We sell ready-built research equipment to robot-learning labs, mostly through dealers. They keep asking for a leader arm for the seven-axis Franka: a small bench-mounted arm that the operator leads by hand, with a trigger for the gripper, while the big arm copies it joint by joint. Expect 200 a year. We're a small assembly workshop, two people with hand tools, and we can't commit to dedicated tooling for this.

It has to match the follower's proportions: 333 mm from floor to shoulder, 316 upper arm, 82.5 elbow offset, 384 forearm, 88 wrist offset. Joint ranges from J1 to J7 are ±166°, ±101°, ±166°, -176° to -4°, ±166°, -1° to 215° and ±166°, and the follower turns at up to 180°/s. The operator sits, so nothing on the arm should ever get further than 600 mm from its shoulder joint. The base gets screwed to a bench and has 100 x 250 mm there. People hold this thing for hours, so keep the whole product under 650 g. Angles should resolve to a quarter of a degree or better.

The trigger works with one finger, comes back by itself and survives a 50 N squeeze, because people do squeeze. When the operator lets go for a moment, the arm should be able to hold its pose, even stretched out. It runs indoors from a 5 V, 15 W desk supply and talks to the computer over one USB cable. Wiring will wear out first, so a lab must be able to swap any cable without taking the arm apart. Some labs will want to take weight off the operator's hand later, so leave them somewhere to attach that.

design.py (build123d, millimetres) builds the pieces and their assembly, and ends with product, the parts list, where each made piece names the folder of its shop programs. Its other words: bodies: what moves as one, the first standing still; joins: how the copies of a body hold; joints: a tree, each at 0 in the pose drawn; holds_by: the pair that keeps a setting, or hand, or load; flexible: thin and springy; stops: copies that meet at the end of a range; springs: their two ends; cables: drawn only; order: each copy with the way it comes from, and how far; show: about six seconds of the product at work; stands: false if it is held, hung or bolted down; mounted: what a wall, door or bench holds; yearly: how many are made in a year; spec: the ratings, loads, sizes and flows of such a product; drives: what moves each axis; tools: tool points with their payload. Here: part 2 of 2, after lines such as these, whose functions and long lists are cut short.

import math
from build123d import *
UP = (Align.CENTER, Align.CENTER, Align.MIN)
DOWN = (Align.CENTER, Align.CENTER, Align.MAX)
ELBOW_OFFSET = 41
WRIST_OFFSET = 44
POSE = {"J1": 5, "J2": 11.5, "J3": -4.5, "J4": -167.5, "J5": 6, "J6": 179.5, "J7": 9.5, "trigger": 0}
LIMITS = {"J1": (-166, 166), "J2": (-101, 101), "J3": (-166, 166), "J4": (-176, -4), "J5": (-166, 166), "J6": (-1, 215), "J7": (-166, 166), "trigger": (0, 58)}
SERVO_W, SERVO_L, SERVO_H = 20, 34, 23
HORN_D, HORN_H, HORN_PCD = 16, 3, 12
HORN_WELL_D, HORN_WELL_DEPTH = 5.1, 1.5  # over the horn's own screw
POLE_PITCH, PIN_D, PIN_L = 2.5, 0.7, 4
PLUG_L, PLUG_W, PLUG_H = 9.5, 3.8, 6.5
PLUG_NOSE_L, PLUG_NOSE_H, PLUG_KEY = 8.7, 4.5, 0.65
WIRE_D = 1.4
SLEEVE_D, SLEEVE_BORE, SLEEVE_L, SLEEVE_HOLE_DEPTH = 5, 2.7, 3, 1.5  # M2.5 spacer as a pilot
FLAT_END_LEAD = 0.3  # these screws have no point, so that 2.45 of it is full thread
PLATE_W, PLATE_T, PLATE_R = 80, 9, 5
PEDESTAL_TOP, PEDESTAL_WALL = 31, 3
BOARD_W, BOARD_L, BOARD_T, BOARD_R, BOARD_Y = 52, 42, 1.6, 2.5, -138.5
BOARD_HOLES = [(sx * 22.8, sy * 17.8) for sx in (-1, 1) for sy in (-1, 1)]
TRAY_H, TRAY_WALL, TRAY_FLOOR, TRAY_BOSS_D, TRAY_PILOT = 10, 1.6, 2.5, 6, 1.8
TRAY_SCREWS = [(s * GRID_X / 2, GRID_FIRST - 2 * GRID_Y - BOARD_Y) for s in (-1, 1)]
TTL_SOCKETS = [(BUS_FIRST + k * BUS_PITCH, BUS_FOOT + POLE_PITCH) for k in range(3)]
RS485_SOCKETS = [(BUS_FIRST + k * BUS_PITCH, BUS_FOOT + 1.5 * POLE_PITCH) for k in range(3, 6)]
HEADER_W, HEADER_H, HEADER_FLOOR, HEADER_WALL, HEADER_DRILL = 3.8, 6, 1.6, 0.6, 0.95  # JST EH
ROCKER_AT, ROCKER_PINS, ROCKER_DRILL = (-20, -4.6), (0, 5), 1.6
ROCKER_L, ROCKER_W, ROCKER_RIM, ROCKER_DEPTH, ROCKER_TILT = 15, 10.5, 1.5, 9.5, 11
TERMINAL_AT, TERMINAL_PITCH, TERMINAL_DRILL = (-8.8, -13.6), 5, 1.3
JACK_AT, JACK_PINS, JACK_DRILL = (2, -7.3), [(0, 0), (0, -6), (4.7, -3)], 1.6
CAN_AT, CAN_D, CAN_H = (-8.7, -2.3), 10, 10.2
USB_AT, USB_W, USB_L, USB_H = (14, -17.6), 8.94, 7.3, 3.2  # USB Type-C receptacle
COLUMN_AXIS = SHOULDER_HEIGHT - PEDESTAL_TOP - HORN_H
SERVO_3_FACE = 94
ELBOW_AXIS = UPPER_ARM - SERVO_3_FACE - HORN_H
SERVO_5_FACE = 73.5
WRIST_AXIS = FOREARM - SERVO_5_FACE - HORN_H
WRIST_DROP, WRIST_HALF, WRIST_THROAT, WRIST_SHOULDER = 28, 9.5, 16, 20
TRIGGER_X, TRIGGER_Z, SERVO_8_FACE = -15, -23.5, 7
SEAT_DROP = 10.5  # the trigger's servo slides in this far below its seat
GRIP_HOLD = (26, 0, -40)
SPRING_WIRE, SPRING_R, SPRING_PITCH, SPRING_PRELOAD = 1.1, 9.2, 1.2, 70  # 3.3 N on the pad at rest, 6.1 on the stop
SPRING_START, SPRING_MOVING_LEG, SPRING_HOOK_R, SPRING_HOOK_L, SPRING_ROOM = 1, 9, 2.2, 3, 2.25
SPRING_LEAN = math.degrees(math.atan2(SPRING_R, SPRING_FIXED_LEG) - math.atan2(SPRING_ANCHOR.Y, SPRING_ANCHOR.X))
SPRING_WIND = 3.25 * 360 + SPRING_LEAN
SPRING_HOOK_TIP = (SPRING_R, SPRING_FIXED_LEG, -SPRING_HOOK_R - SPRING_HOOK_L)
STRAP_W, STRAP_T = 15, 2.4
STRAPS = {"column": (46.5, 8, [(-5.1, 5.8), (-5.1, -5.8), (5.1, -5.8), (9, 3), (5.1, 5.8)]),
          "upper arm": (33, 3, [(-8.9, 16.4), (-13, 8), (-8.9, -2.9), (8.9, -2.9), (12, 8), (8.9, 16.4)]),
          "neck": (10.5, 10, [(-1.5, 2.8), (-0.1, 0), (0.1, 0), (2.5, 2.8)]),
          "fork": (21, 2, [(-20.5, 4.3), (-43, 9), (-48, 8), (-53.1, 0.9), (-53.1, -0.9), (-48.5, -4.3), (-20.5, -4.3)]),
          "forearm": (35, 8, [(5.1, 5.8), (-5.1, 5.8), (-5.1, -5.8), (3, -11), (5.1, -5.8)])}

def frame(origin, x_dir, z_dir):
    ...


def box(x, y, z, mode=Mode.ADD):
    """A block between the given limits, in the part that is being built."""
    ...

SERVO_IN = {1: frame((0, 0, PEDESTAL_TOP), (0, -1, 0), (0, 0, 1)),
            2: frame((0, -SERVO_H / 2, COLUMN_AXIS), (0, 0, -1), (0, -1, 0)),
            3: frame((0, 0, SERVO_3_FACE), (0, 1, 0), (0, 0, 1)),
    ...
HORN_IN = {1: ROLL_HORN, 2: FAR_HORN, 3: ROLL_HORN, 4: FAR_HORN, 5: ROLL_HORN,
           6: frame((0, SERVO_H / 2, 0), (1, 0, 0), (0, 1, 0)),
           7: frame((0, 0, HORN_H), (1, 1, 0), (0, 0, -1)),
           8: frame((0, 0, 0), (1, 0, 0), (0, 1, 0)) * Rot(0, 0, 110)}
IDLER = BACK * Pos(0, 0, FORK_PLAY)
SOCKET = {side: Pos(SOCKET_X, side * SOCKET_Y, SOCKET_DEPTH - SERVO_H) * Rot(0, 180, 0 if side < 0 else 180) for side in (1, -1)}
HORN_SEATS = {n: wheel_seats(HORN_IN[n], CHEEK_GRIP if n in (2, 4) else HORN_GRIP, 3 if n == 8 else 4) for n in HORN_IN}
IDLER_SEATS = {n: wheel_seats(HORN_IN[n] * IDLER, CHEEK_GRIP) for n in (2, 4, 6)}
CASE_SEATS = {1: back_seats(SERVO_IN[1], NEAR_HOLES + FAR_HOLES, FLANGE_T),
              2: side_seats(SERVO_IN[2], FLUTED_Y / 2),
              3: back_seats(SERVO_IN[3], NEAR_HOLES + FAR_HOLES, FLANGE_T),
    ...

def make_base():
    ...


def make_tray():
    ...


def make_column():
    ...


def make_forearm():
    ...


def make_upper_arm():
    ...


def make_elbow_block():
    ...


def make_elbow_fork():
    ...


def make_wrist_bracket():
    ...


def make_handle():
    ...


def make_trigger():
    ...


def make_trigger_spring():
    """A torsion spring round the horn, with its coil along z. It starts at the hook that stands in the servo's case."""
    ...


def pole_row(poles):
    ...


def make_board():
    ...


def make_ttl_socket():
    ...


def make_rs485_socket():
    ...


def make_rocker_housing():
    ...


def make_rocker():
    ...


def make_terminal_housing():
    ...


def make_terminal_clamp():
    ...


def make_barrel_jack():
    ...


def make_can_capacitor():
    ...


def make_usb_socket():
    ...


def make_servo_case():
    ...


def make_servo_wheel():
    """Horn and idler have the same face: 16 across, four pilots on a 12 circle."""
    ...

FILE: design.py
def make_plug():
    """JST EHR-3, standing on its mating face; its ribbed side looks toward -y."""
    with BuildPart() as plug:
        box((-PLUG_NOSE_L / 2, PLUG_NOSE_L / 2), (-PLUG_W / 2, PLUG_W / 2 - PLUG_KEY), (0, PLUG_H))
        box((-PLUG_L / 2, PLUG_L / 2), (-PLUG_W / 2, PLUG_W / 2), (PLUG_NOSE_H, PLUG_H))
        with Locations(*[(x, 0) for x in pole_row(3)]):
            Cylinder(PIN_D / 2, PIN_L + 0.3, align=UP, mode=Mode.SUBTRACT)
            with Locations((0, 0, PIN_L)):  # the wire's way to its contact
                Box(WIRE_D + 0.2, WIRE_D + 0.6, PLUG_H, align=UP, mode=Mode.SUBTRACT)
            with Locations((0, -PLUG_W / 2, 2)):
                Box(0.9, 1, 1.2, mode=Mode.SUBTRACT)
        with Locations(*[(x, -PLUG_W / 2, 3) for x in pole_row(2)]):
            Box(0.4, 0.8, 3, align=UP, mode=Mode.SUBTRACT)
    return plug.part


def make_pilot_sleeve():
    with BuildPart() as sleeve:
        Cylinder(SLEEVE_D / 2, SLEEVE_L, align=UP)
        chamfer(sleeve.edges().filter_by(GeomType.CIRCLE), 0.2)
        Hole(SLEEVE_BORE / 2)
    return sleeve.part


def tapping_screw(d, length, flat_end=False):
    head_d, head_h = 1.9 * d, 0.83 * d
    tip, point = (d / 2 - FLAT_END_LEAD, FLAT_END_LEAD) if flat_end else (0.2, 0.8 * d)
    with BuildPart() as screw:
        with BuildSketch(Plane.XZ) as half:
            Polygon((0, -length), (tip, -length), (d / 2, point - length), (d / 2, 0), (head_d / 2, 0), (head_d / 2, head_h), (0, head_h), align=None)
            fillet(half.vertices().group_by(Axis.Y)[-1].sort_by(Axis.X)[-1], 0.45 * d)
        revolve(axis=Axis.Z)
        with Locations(Pos(0, 0, head_h), Pos(0, 0, head_h) * Rot(0, 0, 90)):
            Box(1.1 * d, 0.25 * d, 0.5 * d, align=DOWN, mode=Mode.SUBTRACT)
    return screw.part


def make_strap(link):
    """A band wound round link and leads, its end lying over its start."""
    height, radius, corners = STRAPS[link]
    with BuildSketch() as core:
        Polygon(*corners, align=None)
    start, end = Vector(corners[-1]), Vector(corners[0])
    outward = (end - start).normalized().cross(Vector(0, 0, 1))
    with BuildPart() as strap:
        with BuildSketch(Plane.XY.offset(height)):
            add(offset(core.sketch, radius + STRAP_T, mode=Mode.PRIVATE))
            Polygon(*[point + outward * (radius + depth * STRAP_T) for point, depth in ((start, 0.5), (start, 1.4), (end, 1.4), (end, 0.5))], align=None)
            add(offset(core.sketch, radius, mode=Mode.PRIVATE), mode=Mode.SUBTRACT)
        extrude(amount=STRAP_W)
    return strap.part


# ======== The chain of links, in its pose

BODIES = ["base", "column", "upper arm", "elbow block", "elbow fork", "forearm", "wrist", "handle", "trigger"]
STEPS = [(Pos(0, 0, PEDESTAL_TOP + HORN_H) * Rot(0, 0, 180), (0, 0, 1)),
         (Pos(0, 0, COLUMN_AXIS), (0, 1, 0)),
         (Pos(0, 0, SERVO_3_FACE + HORN_H), (0, 0, 1)),
         (Pos(ELBOW_OFFSET, 0, ELBOW_AXIS), (0, -1, 0)),
         (Pos(-ELBOW_OFFSET, 0, SERVO_5_FACE + HORN_H), (0, 0, 1)),
         (Pos(0, 0, WRIST_AXIS), (0, -1, 0)),
         (Pos(WRIST_OFFSET, 0, -WRIST_DROP - SERVO_H - HORN_H), (0, 0, 1)),
         (Pos(TRIGGER_X, SERVO_8_FACE, TRIGGER_Z), (0, -1, 0))]
LINK = [Location()]
for (step, about), angle in zip(STEPS, POSE.values()):
    LINK.append(LINK[-1] * step * Rot(*[angle * a for a in about]))
SERVO = {n: LINK[n - 1] * SERVO_IN[n] for n in SERVO_IN}
HORN = {n: LINK[n] * HORN_IN[n] for n in HORN_IN}
TRAY = Pos(0, BOARD_Y, PLATE_T)
BOARD = TRAY * Pos(0, 0, TRAY_H)
ON_BOARD = BOARD * Pos(0, 0, BOARD_T)
ROCKER = ON_BOARD * Pos(*ROCKER_AT) * Rot(0, 0, -90)
ROCKER_PIVOT = ROCKER * Pos(0, 0, ROCKER_DEPTH + ROCKER_RIM / 2)
SPRING = LINK[8] * frame((0, SPRING_START, 0), (0, 0, 1), (0, 1, 0)) * Rot(0, 0, SPRING_LEAN)
SLEEVES = [(n, HORN[n] * Pos(0, 0, HORN_H - HORN_WELL_DEPTH)) for n in (1, 5)]

LIGHT_JOINTS = (1, 4, 5, 6, 7)  # these share one type of servo; the trigger has its own
SHOULDER_JOINTS = (2, 3)  # these carry the most in a hold and have a stronger type

# The bus enters each servo on one side and goes on from the other.
BUS_IN = {1: 1, 2: 1, 3: 1, 4: -1, 5: 1, 6: -1, 7: -1, 8: 1}
PLUGS = [(0, ON_BOARD * Pos(*TTL_SOCKETS[1], HEADER_FLOOR) * Rot(0, 0, 90))]
PLUGS += [(n - 1, SERVO[n] * SOCKET[side]) for n in SERVO for side in (BUS_IN[n], -BUS_IN[n])][:-1]

# Screws, each with the link that it passes through
HORN_SCREWS = [(n, LINK[n] * seat) for n in (1, 3, 5, 6, 7, 8) for seat in HORN_SEATS[n]]
CHEEK_SCREWS = [(n, LINK[n] * seat) for n in (2, 4, 6) for seat in (HORN_SEATS[n] if n < 6 else []) + IDLER_SEATS[n]]
CASE_SCREWS = [(n - 1, LINK[n - 1] * seat) for n in CASE_SEATS for seat in CASE_SEATS[n]]

if __name__ == "__main__":
    case, wheel, plug = make_servo_case(), make_servo_wheel(), make_plug()
    horn_screw, cheek_screw, case_screw = tapping_screw(2, 6, flat_end=True), tapping_screw(2, 5, flat_end=True), tapping_screw(2, 8)
    board_screw, tray_screw = tapping_screw(2.2, 9.5), tapping_screw(2.6, 10)
    ttl_socket, rs485_socket, clamp, sleeve = make_ttl_socket(), make_rs485_socket(), make_terminal_clamp(), make_pilot_sleeve()
    assembly = Compound(children=[
        LINK[0] * make_base(),  # Base-1
        LINK[1] * make_column(),  # Column-1
        LINK[2] * make_upper_arm(),  # Upper arm-1
        LINK[3] * make_elbow_block(),  # Elbow block-1
        LINK[4] * make_elbow_fork(),  # Elbow fork-1
        LINK[5] * make_forearm(),  # Forearm-1
        LINK[6] * make_wrist_bracket(),  # Wrist bracket-1
        LINK[7] * make_handle(),  # Handle-1
        LINK[8] * make_trigger(),  # Trigger-1
        SPRING * make_trigger_spring(),  # Trigger spring-1
        *[SERVO[n] * case for n in LIGHT_JOINTS],  # Joint servo
        *[HORN[n] * wheel for n in LIGHT_JOINTS],  # Joint horn
        *[SERVO[n] * case for n in SHOULDER_JOINTS],  # Shoulder servo
        *[HORN[n] * wheel for n in SHOULDER_JOINTS],  # Shoulder horn
        SERVO[8] * case,  # Trigger servo-1
        HORN[8] * wheel,  # Trigger horn-1
        *[HORN[n] * IDLER * wheel for n in IDLER_SEATS],  # Idler
        *[place * sleeve for link, place in SLEEVES],  # Pilot sleeve
        *[place * plug for link, place in PLUGS],  # Plug
        *[place * horn_screw for link, place in HORN_SCREWS],  # Horn screw
        *[place * cheek_screw for link, place in CHEEK_SCREWS],  # Cheek screw
        *[place * case_screw for link, place in CASE_SCREWS],  # Case screw
        LINK[1] * make_strap("column"),  # Column strap-1
        LINK[2] * make_strap("upper arm"),  # Upper arm strap-1
        LINK[3] * make_strap("neck"),  # Neck strap-1
        LINK[4] * make_strap("fork"),  # Fork strap-1
        LINK[5] * make_strap("forearm"),  # Forearm strap-1
        TRAY * make_tray(),  # Board tray-1
        *[TRAY * Pos(x, y, TRAY_FLOOR) * tray_screw for x, y in TRAY_SCREWS],  # Tray screw
        BOARD * make_board(),  # Interface board-1
        *[ON_BOARD * Pos(x, y) * board_screw for x, y in BOARD_HOLES],  # Board screw
        *[ON_BOARD * Pos(x, y) * Rot(0, 0, 90) * ttl_socket for x, y in TTL_SOCKETS],  # TTL socket
        *[ON_BOARD * Pos(x, y) * Rot(0, 0, 90) * rs485_socket for x, y in RS485_SOCKETS],  # RS-485 socket
        ROCKER * make_rocker_housing(),  # Switch housing-1
        ROCKER_PIVOT * Rot(0, -ROCKER_TILT, 0) * make_rocker(),  # Switch rocker-1
        ON_BOARD * Pos(*TERMINAL_AT) * make_terminal_housing(),  # Terminal housing-1
        *[ON_BOARD * Pos(*TERMINAL_AT) * Pos(s * TERMINAL_PITCH / 2, 0) * clamp for s in (-1, 1)],  # Terminal clamp
        ON_BOARD * Pos(*JACK_AT) * make_barrel_jack(),  # Barrel jack-1
        ON_BOARD * Pos(*CAN_AT) * make_can_capacitor(),  # Bus capacitor-1
        ON_BOARD * Pos(*USB_AT) * make_usb_socket(),  # USB socket-1
    ])


def at(place, *point):
    return [round(v, 3) for v in (place * Pos(*point or (0, 0, 0))).position]


def way(place, *direction):
    return [round(v, 5) for v in (place * Pos(*direction)).position - place.position]


def copies(piece, listed, link):
    return [f"{piece}-{k + 1}" for k, (on, place) in enumerate(listed) if on == link]


PRINTS = ["Base", "Column", "Upper arm", "Elbow block", "Elbow fork", "Forearm", "Wrist bracket", "Handle", "Trigger"]
SERVOS = {**{n: f"Joint servo-{k + 1}" for k, n in enumerate(LIGHT_JOINTS)}, **{n: f"Shoulder servo-{k + 1}" for k, n in enumerate(SHOULDER_JOINTS)}, 8: "Trigger servo-1"}
HORNS = {n: name.replace("servo", "horn") for n, name in SERVOS.items()}
IDLERS = {n: f"Idler-{k + 1}" for k, n in enumerate(IDLER_SEATS)}
STRAP_ON = {k + 1: f"{name.capitalize()} strap-1" for k, name in enumerate(STRAPS)}
SOCKETS = [f"{kind} socket-{k}" for kind in ("TTL", "RS-485") for k in (1, 2, 3)]
BOARD_PARTS = SOCKETS + ["Switch housing-1", "Terminal clamp-1", "Terminal clamp-2", "Barrel jack-1", "Bus capacitor-1", "USB socket-1"]


def members(link):
    """All that moves with a link."""
    named = [f"{PRINTS[link]}-1", HORNS.get(link), IDLERS.get(link), SERVOS.get(link + 1), STRAP_ON.get(link)]
    listed = [("Pilot sleeve", SLEEVES), ("Plug", PLUGS), ("Horn screw", HORN_SCREWS), ("Cheek screw", CHEEK_SCREWS), ("Case screw", CASE_SCREWS)]
    return [name for name in named if name] + [name for piece, places in listed for name in copies(piece, places, link)]


def driven_home(piece, listed, link):
    """A step for each set of a link's screws that go in the same way."""
    sets = {}
    for k, (on, place) in enumerate(listed):
        if on == link:
            sets.setdefault(tuple(way(place, 0, 0, 1)), []).append(f"{piece}-{k + 1}")
    return [{"put": names, "from": list(direction), "travel": 110} for direction, names in sets.items()]


def servo_group(n):
    """A servo with its horn and idler, made ready aside. The trigger picks up the spring's leg, is turned back to wind it, and is pushed home with its heel under the case."""
    steps = [{"put": [SERVOS[n], HORNS[n]]}]
    if n in IDLERS:
        steps.append({"put": [IDLERS[n]], "from": way(SERVO[n], 0, 0, -1), "travel": 12})
    if n == 8:
        front = way(SERVO[n], 0, 0, 1)
        steps += [{"put": ["Trigger spring-1"], "from": front, "travel": 12}, {"put": ["Trigger-1"], "from": front, "travel": 35}, *driven_home("Horn screw", HORN_SCREWS, 8)]
    return {"group": f"servo {n}", "steps": steps}


def roll_link(link, toward):
    """A link that stands on a horn; the next servo then goes into its seat from the same side, the last one in under the handle's nose."""
    out = way(LINK[link], 0, 0, toward)
    entry = {"path": [way(LINK[7], 0, 0, -SEAT_DROP), way(LINK[7], -50, 0, 0)]} if link == 7 else {"from": out, "travel": 60}
    pilot = [{"put": [name], "from": out, "travel": 10} for name in copies("Pilot sleeve", SLEEVES, link)]
    return [*pilot, {"put": [f"{PRINTS[link]}-1"], "from": out, "travel": 20}, *driven_home("Horn screw", HORN_SCREWS, link),
            servo_group(link + 1), {"put": [f"@servo {link + 1}"], **entry}, *driven_home("Case screw", CASE_SCREWS, link)]


def forked_link(link, opening):
    """A fork takes its own servo first, then slides over the horn and idler of the one before."""
    steps = [{"put": [f"{PRINTS[link]}-1"]}, servo_group(link + 1), {"put": [f"@servo {link + 1}"], "from": way(SERVO[link + 1], 0, 0, 1), "travel": 30},
             *driven_home("Case screw", CASE_SCREWS, link)]
    return [{"group": BODIES[link], "steps": steps}, {"put": [f"@{BODIES[link]}"], "from": way(LINK[link], *opening), "travel": 40},
            *driven_home("Horn screw", HORN_SCREWS, link), *driven_home("Cheek screw", CHEEK_SCREWS, link)]


def plugged(k):
    """A plug goes in from the servo's side and down onto its pins; those of the first lead go straight in."""
    link, place = PLUGS[k]
    moves = [(0, 0, 25)] if k < 2 else [(0, 0, PIN_L + 0.5), (0, -12, 0)] + [(0, 0, -30)] * (link == 0)
    return {"put": [f"Plug-{k + 1}"], "path": [way(place, *move) for move in moves]}


# The way of each lead between its two plugs: link, the middle wire's place, and the step to the wires beside it.
# Each has a loop that lasts for its joint's whole range, turns so that like poles meet, and can slide under its strap.
# At J2, J4 and J6 the wires are laid flat along the servo's back, under the idler's cheek, and rise only beyond its sweep
ROUTES = [
    [(0, (-12, -127, 44), (0, 2, 0)), (0, (0, -120, 52), (-0.9, 1, 1.5)), (0, (15, -103, 41), (0.7, 1.1, 1.4)), (0, (10, -87, 21), (1.3, 1.1, 0.8)),
     (0, (2, -71, 15), (1.8, 0, 0.1)), (0, (0, -64.5, 5.5), (1.6, 0, -0.1)), (0, (0, -56.5, 2), (1.6, 0, 0)), (0, (0, -24, 1.5), (1.6, 0, 0)),
     (0, (3.5, -14, 2.5), (1.2, -1.5, -0.1))],
    [(0, (-12.4, -10, 6.5), (0, 2.3, 0)), (0, (-21.2, -10, 11.5), (-0.1, 2, -0.1)), (0, (-27.5, -10, 24), (-1.6, 1, -0.3)), (0, (-27, -10, 41), (-1.6, -0.9, 0.3)),
     (1, (20.5, 8, 25), (0, 1.6, 0)), (1, (15, 4, 45), (0, 1.6, 0)), (1, (15, 4, 62), (0, 1.6, 0)), (1, (18, 13, 92), (-0.6, 1.6, 0)),
     (1, (14.1, 17, 109), (-1, 1.2, -0.2)), (1, (10.1, 15.2, 117.4), (-1.5, 0.7, -0.1)), (1, (8.4, 12.3, 120.7), (-1.1, -0.5, -1.2))],
    [(1, (-8.2, 11.9, 121.4), (1, 0.6, 1.5)), (1, (-10.6, 15, 117.2), (1.8, 0.7, -0.2)), (1, (-17.1, 20.4, 116.8), (1.8, 1, -0.4)), (2, (-21.1, 19.6, 0.9), (1.6, -0.7, -0.2)),
     (2, (-19, 18, 16), (1.3, 0.8, 0)), (2, (-14.3, 9.9, 26.8), (0.4, 1.5, 0.5)), (2, (-13.5, 8, 33), (0, 1.5, 0)), (2, (-13.5, 9, 47), (0, 1.6, -0.1)),
     (2, (-15, 17, 53.5), (-0.4, 0.4, -1.6)), (2, (-22, 25, 48.5), (0.6, -0.2, -1.8)), (2, (-33, 29, 46), (-0.5, 0.1, -1.9)), (2, (-42.5, 25, 54), (-1.8, -0.4, -0.7)),
     (2, (-36, 16, 63.5), (-0.9, 0.1, 1.7)), (2, (-22.5, 11, 65), (0.3, 1.6, 0.9)), (2, (-12, 10, 65), (0.1, 2.2, 0))],
    [(2, (10.5, 10, 63), (0, -2.3, 0)), (2, (19, 17, 60), (0.2, -1.1, 1.5)), (2, (25.5, 27, 71), (-1.9, 0, 0.2)), (2, (17, 25, 92), (-1.4, 0.6, -1.1)),
     (3, (5.5, 14.5, 1.5), (-1.7, 0.4, 0)), (3, (1, 11.5, 12), (-1.6, 0.1, 0)), (3, (0, 11.5, 24), (-1.6, 0, 0)), (3, (-1.5, 17.5, 35), (-1.5, 0, 0.7)),
     (3, (6.9, 20, 44.1), (-0.4, 0, 1.5)), (3, (19, 18, 47.9), (0, -1, 1.4)), (3, (26.9, 15.4, 48.4), (-0.1, -1.3, 0.9)), (3, (31.9, 12.5, 50), (0, -0.7, 2))],
    [(3, (47, 12.6, 50.2), (-0.1, 0.1, -1.8)), (3, (40.4, 15.1, 48.1), (-0.1, 0.3, -1.5)), (3, (36.2, 20.4, 48.9), (-0.6, 0.8, -1.4)), (4, (10.1, 24.2, -4.9), (1.5, 0.9, 0)),
     (4, (1.4, 23.8, -9.5), (0.2, 2.1, -0.5)), (4, (-14.1, 18.3, -14.1), (-0.6, 0.2, 1.9)), (4, (-31.2, 14.5, -16), (0.2, -1.2, 0.8)), (4, (-43.4, 10.8, -14.3), (1.3, -1.3, -0.3)),
     (4, (-48, 8, -5), (1.6, 0, 0)), (4, (-47.5, 8, 10), (1.5, 0, 0)), (4, (-45.5, 8.5, 21), (1.5, 0, 0)), (4, (-45.5, 8.5, 35), (1.5, 0.1, 0)),
     (4, (-48, 14, 43), (1.7, 0, -0.4)), (4, (-43, 22, 43.5), (1.3, 0, -1.8)), (4, (-33, 18, 42.5), (1.7, 1, -1.2))],
    [(4, (-31, -11.5, 43), (-2.3, 0, 0.1)), (4, (-33, -22, 44.5), (-2, 0, 0.1)), (4, (-35, -28.5, 61), (-0.9, 1.7, 0.1)), (5, (4, -24, 8), (0.9, 1.6, -0.4)),
     (5, (3, -17, 35), (1.5, 0, 0)), (5, (3, -17, 50), (1.5, 0, 0)), (5, (5, -19, 78), (1.6, 0, 0)), (5, (7, -19.5, 94.1), (1.4, -0.7, 0.2)),
     (5, (7.6, -15.7, 100.9), (1.4, 0, 1)), (5, (7.7, -11.9, 104.3), (0.8, 0.2, 2.3))],
    [(5, (-7.9, -12.7, 103), (1.6, 0.5, -0.5)), (5, (-2.5, -14.9, 95.3), (0.8, -1.3, 1.8)), (5, (-0.2, -22, 91.3), (2, -2, 1.5)), (5, (-11.9, -31.1, 95.1), (1, -1.6, -1.8)),
     (6, (32.5, -41.5, 17.5), (-0.5, -1.7, 0.6)), (6, (51.5, -40.5, 16), (0.3, -1.9, -0.3)), (6, (66, -40, 25), (1.1, -0.9, -1.2)), (6, (72, -25.5, 23.5), (0.3, -0.7, -1.8)),
     (6, (65.5, -10.5, 12.5), (-0.6, -1.3, -1.3)), (6, (61, 3, -3), (-1.3, -1.4, -0.3)), (6, (53, 9.5, -17.5), (-2, -0.7, 0.3))],
    [(6, (53.5, -8, -20), (2.1, 0.2, -0.2)), (6, (56.5, -20.5, -10.5), (1.3, 1.3, 0)), (6, (69, -30.5, -14), (0.8, 1.6, 0)), (6, (83.5, -37.5, -20), (0.5, 1.7, 0)),
     (6, (96.5, -41, -35.5), (0, 1.8, 0)), (6, (88.5, -43.5, -54), (0, 1.8, 0)), (7, (25.5, -40.5, -8.5), (0, 1.8, 0)), (7, (8.5, -40.5, -13.5), (0.5, 1.4, 0)),
     (7, (-2.5, -32, -21), (1.7, 0.9, 0)), (7, (-5, -21.5, -30.5), (2.3, 0, 0))]]


def wires(n):
    """The three wires of lead n, ground, 5 V and data, each from its pin to the same pin of the next socket."""
    stations = [(link, Vector(at(LINK[link], *point)), Vector(way(LINK[link], *step))) for link, point, step in ROUTES[n]]
    ends, outward = [], []
    for link, place in PLUGS[2 * n:2 * n + 2]:
        ends.append([(link, Vector(at(place, 0, 0, z)), Vector(way(place, POLE_PITCH, 0, 0))) for z in (PIN_L, PLUG_H)])
        outward.append(Vector(way(place, 0, 0, 1)))
    stations = ends[0] + stations + ends[1][::-1]
    for pole in (-1, 0, 1):
        points = [middle + step * pole for link, middle, step in stations]
        bends = [((c - b).normalized() + (b - a).normalized()).normalized() for a, b, c in zip(points[1:-1], points[2:-1], points[3:-1])]
        headings = [outward[0]] * 2 + bends + [-outward[1]] * 2
        yield {"d": WIRE_D, "finish": "black plastic",
               "through": [[BODIES[link], [round(v, 2) for v in point], [round(v, 3) for v in heading]] for (link, _, _), point, heading in zip(stations, points, headings)]}


ELBOW_PLUG, WRIST_PLUG = 8, 12  # covered while their joints are folded; with these opened they come out like the rest
ABOVE = {"from": [0, 0, 1], "travel": 30}
ORDER = [{"put": ["Base-1"]}, servo_group(1), {"put": ["@servo 1"], **ABOVE}, *driven_home("Case screw", CASE_SCREWS, 0),
         {"put": ["Board tray-1"], **ABOVE}, {"put": ["Tray screw-1", "Tray screw-2"], **ABOVE},
         {"group": "terminal", "steps": [{"put": ["Terminal housing-1", "Terminal clamp-1", "Terminal clamp-2"]}]},
         {"group": "switch", "steps": [{"put": ["Switch housing-1", "Switch rocker-1"]}]},
         {"group": "board", "steps": [{"put": ["Interface board-1"]}, {"put": ["USB socket-1", "Bus capacitor-1"], **ABOVE}, {"put": SOCKETS + ["Barrel jack-1"], **ABOVE},
                                      {"put": ["@terminal"], **ABOVE}, {"put": ["@switch"], **ABOVE}]},
         {"put": ["@board"], **ABOVE}, {"put": [f"Board screw-{k}" for k in (1, 2, 3, 4)], **ABOVE},
         *roll_link(1, 1), *forked_link(2, (0, 0, 1)), *roll_link(3, 1), plugged(ELBOW_PLUG), *forked_link(4, (-1, 0, 0)),
         *roll_link(5, 1), plugged(WRIST_PLUG), *forked_link(6, (1, 0, 0)), *roll_link(7, -1),
         *[plugged(k) for k in range(len(PLUGS)) if k not in (ELBOW_PLUG, WRIST_PLUG)],
         *[{"put": [strap], "in_place": "wound"} for strap in STRAP_ON.values()]]

PICK_AND_PLACE = [({"J2": -10, "J4": -100, "J6": 95}, 1.2),
                  ({"J1": -35, "J2": 25, "J3": -15, "J4": -105, "J5": 12, "J6": 128, "J7": -35}, 1.2),
                  ({"trigger": LIMITS["trigger"][1]}, 0.4),
                  ({"J1": 5, "J2": -15, "J3": 10, "J4": -75, "J5": -25, "J6": 70, "J7": 10}, 1),
                  ({"J1": 35, "J2": 20, "J3": 20, "J4": -110, "J5": -10, "J6": 128, "J7": 50}, 1),
                  ({"trigger": 0}, 0.4),
                  (POSE, 1.2)]

XL330_M288 = "Dynamixel XL330-M288-T bus servo, 5 V 1.5 A, 288.4:1, 0.52 N m, 12-bit magnetic encoder"
XC330_M288 = "Dynamixel XC330-M288-T bus servo, 5 V 1.8 A, 288.35:1, 0.93 N m, 12-bit magnetic encoder"
XL330_M077 = "Dynamixel XL330-M077-T bus servo, 5 V 1.5 A, 77.5:1, 0.22 N m, 12-bit magnetic encoder"
ROCKER_SWITCH = "rocker switch 15 x 10.5 for boards, 1-pole, 3 A"
TERMINAL = "screw terminal for boards, 2-way, 5 mm pitch, 10 A, blue"
BLACK = "#232428 plastic"
MOVING_TIP = (-SPRING_R, SPRING_START + SPRING_PITCH * SPRING_WIND / 360, -SPRING_MOVING_LEG)

product = {
    "name": "Leader arm for Franka",
    "yearly": 200,
    "pieces": {
        **{name: {"folder": name.lower().replace(" ", "_"), "material": "PLA", "finish": BLACK} for name in PRINTS + ["Board tray"]},
        "Trigger spring": {"folder": "trigger_spring", "material": "spring steel", "finish": "steel", "flexible": True},
        "Interface board": {"folder": "interface_board", "material": "FR4", "finish": "black plastic"},
        "Joint servo": {"bought": XL330_M288, "material": "PBT", "finish": "black plastic", "grams": 17.2},
        "Joint horn": {"bought": XL330_M288, "material": "PBT", "finish": "black plastic", "grams": 0.8},
        "Shoulder servo": {"bought": XC330_M288, "material": "PBT", "finish": "black plastic", "grams": 22.2},
        "Shoulder horn": {"bought": XC330_M288, "material": "PBT", "finish": "black plastic", "grams": 0.8},
        "Trigger servo": {"bought": XL330_M077, "material": "PBT", "finish": "black plastic", "grams": 17.2},
        "Trigger horn": {"bought": XL330_M077, "material": "PBT", "finish": "black plastic", "grams": 0.8},
        "Idler": {"bought": "idler wheel for XL330, FPX330-H101", "material": "acetal (POM)", "finish": "black plastic", "grams": 0.8},
        "Plug": {"bought": "JST EHR-3 plug, 3 poles, 3 A, crimped to its lead", "material": "PA66", "finish": "white plastic", "grams": 0.3},
        "Pilot sleeve": {"bought": "round spacer M2.5 x 3, bore 2.7, outside 5, nylon", "material": "PA6", "finish": "natural white nylon", "grams": 0.05},
        **{name: {"bought": f"thread-forming screw for plastics 2 x {length}, pan head, cross recess, flat end", "material": "steel", "finish": "blackened steel", "grams": 0.25,
                  "threads": [{"male": True, "d": 2, "pitch": -0.8, "from": [0, 0, 0], "to": [0, 0, -length]}]} for name, length in (("Horn screw", 6), ("Cheek screw", 5))},
        "Case screw": {"bought": "TAPPING 2x8", "finish": "blackened steel"},
        "Tray screw": {"bought": "TAPPING 2.6x10", "finish": "blackened steel"},
        "Board screw": {"bought": "TAPPING 2.2x9.5", "finish": "blackened steel"},
        **{strap[:-2]: {"bought": f"hook-and-loop tape 15 wide, cut for the {link}", "material": "fabric", "finish": "black fabric", "grams": 1} for strap, link in zip(STRAP_ON.values(), STRAPS)},
        "TTL socket": {"bought": "JST B3B-EH-A board connector, 3 poles, 2.5 mm, 3 A", "material": "PA66", "finish": "white plastic", "grams": 0.3},
        "RS-485 socket": {"bought": "JST B4B-EH-A board connector, 4 poles, 2.5 mm, 3 A", "material": "PA66", "finish": "white plastic", "grams": 0.4},
        "Switch housing": {"bought": ROCKER_SWITCH, "material": "PA66", "finish": "black plastic", "grams": 1.4},
        "Switch rocker": {"bought": ROCKER_SWITCH, "material": "PA66", "finish": "black plastic", "grams": 0.5},
        "Terminal housing": {"bought": TERMINAL, "material": "PA66", "finish": "#1f6fd0 plastic", "grams": 0.5},
        "Terminal clamp": {"bought": TERMINAL, "material": "brass, tinned", "finish": "tin", "grams": 0.6},
        "Barrel jack": {"bought": "DC barrel socket 5.5 x 2.5, for boards, 24 V 5 A", "material": "PBT", "finish": "black plastic", "grams": 1.8},
        "Bus capacitor": {"bought": "electrolytic capacitor 1000 uF 10 V, 10 x 10.2", "material": "aluminium", "finish": "aluminium", "grams": 1.3},
        "USB socket": {"bought": "USB Type-C receptacle, 16 pins", "material": "stainless steel", "finish": "nickel", "grams": 0.8},
    },
    "bodies": {**{body: members(link) + ["Trigger spring-1"] * (link == 7) for link, body in enumerate(BODIES)}, "rocker": ["Switch rocker-1"]},
    "joins": [*[[part, "Interface board-1", "solder"] for part in BOARD_PARTS],
              # the plugs hold by the friction of their contacts and pull off by hand
              ["Plug-1", "TTL socket-2", "press"],
              *[[f"Plug-{k + 1}", SERVOS[link + 1], "press"] for k, (link, place) in enumerate(PLUGS) if k],
              # the straps close by hook and loop
              *[[strap, f"{PRINTS[link]}-1", "tie"] for link, strap in STRAP_ON.items()]],
    "joints": [*[{"name": name, "type": "hinge", "on": BODIES[k], "moves": BODIES[k + 1], "at": at(LINK[k + 1]), "axis": way(LINK[k + 1], *STEPS[k][1]),
                  "range": [limit - POSE[name] for limit in LIMITS[name]], **({"holds_by": "hand"} if name != "trigger" else {})} for k, name in enumerate(POSE)],
               {"name": "power switch", "type": "hinge", "on": "base", "moves": "rocker", "at": at(ROCKER_PIVOT), "axis": way(ROCKER, 0, 1, 0), "range": [0, 2 * ROCKER_TILT],
                "holds_by": ["Switch housing-1", "Switch rocker-1"]}],
    # Peak is the stall torque at 5 V, rated a fifth of it. In use the torque is off: the hand holds and moves the arm, and lays it down on its handle.
    # With the torque on, the servos hold it in any pose, but only for a short pause: stretched out it asks 0.8 N m of J2 and 0.4 of J4.
    "drives": [*[{"joint": f"J{n}", "by": [SERVOS[n], HORNS[n]],
                  **({"rated": 0.1, "peak": 0.52, "speed": 618} if n in LIGHT_JOINTS else {"rated": 0.18, "peak": 0.93, "speed": 486})} for n in range(1, 8)],
               {"joint": "trigger", "by": [SERVOS[8], HORNS[8]], "rated": 0.04, "peak": 0.215, "speed": 2298}],
    "tools": [{"on": "Handle-1", "at": at(LINK[7], *GRIP_HOLD), "payload_kg": 0}],  # the middle of the grip; the arm carries nothing
    "stops": [{"joint": "trigger", "at": end, "between": ["Trigger-1", "Handle-1"]} for end in LIMITS["trigger"]],
    "springs": [{"copy": "Trigger spring-1", "from": ["handle", at(SPRING, *SPRING_HOOK_TIP)], "to": ["trigger", at(LINK[8], *MOVING_TIP)]}],

    # Rails. Bus: 5 V, 3 A, from a plug-in supply at the barrel jack or the screw terminal, through the 3 A fuse, the rocker switch and the guard.
    #   The guard's two transistors cut the bus off from a supply that is reversed or over 5.75 V, up to 20 V; a suppressor diode behind them takes the motors' spikes.
    #   Logic: 4.7 V, 0.1 A, from USB or the bus through a diode each, for the serial converter and the line drivers. A TVS array guards the USB lines at their socket.
    # Each servo holds its own motor driver and encoder. Lead 1 runs from TTL socket 2 to servo 1, leads 2 to 8 from each servo to the next
    #   (1 to 7: J1 to J7, 8: the trigger); each is 170 to 200 long, with ground, 5 V and data in 21 AWG on 3 A plugs.
    # Reading angles, the eight draw 0.14 A. At stall those of J2 and J3 draw 1.8 A each and each other 1.5; holding the arm stretched out, all together draw just under the 3 A that plugs and wires bear.
    #   On more, or a short, the supply limits itself to its 3 A; the fuse is for a stronger one at the terminal.
    # There are no brakes, fans or stop button: the rocker cuts all eight drives, and the follower has its own safety circuit.
    "cables": [wire for n in range(len(ROUTES)) for wire in wires(n)],
    "order": ORDER,
    "show": [{"move": {joint: angle - POSE[joint] for joint, angle in angles.items()}, "seconds": seconds} for angles, seconds in PICK_AND_PLACE],
    "stands": False,
    "mounted": ["Base-1"],
    "spec": {"grams": 555, "volts": 5, "watts": 15, "loads": [{"joint": "trigger", "newtons": 50}]},
}
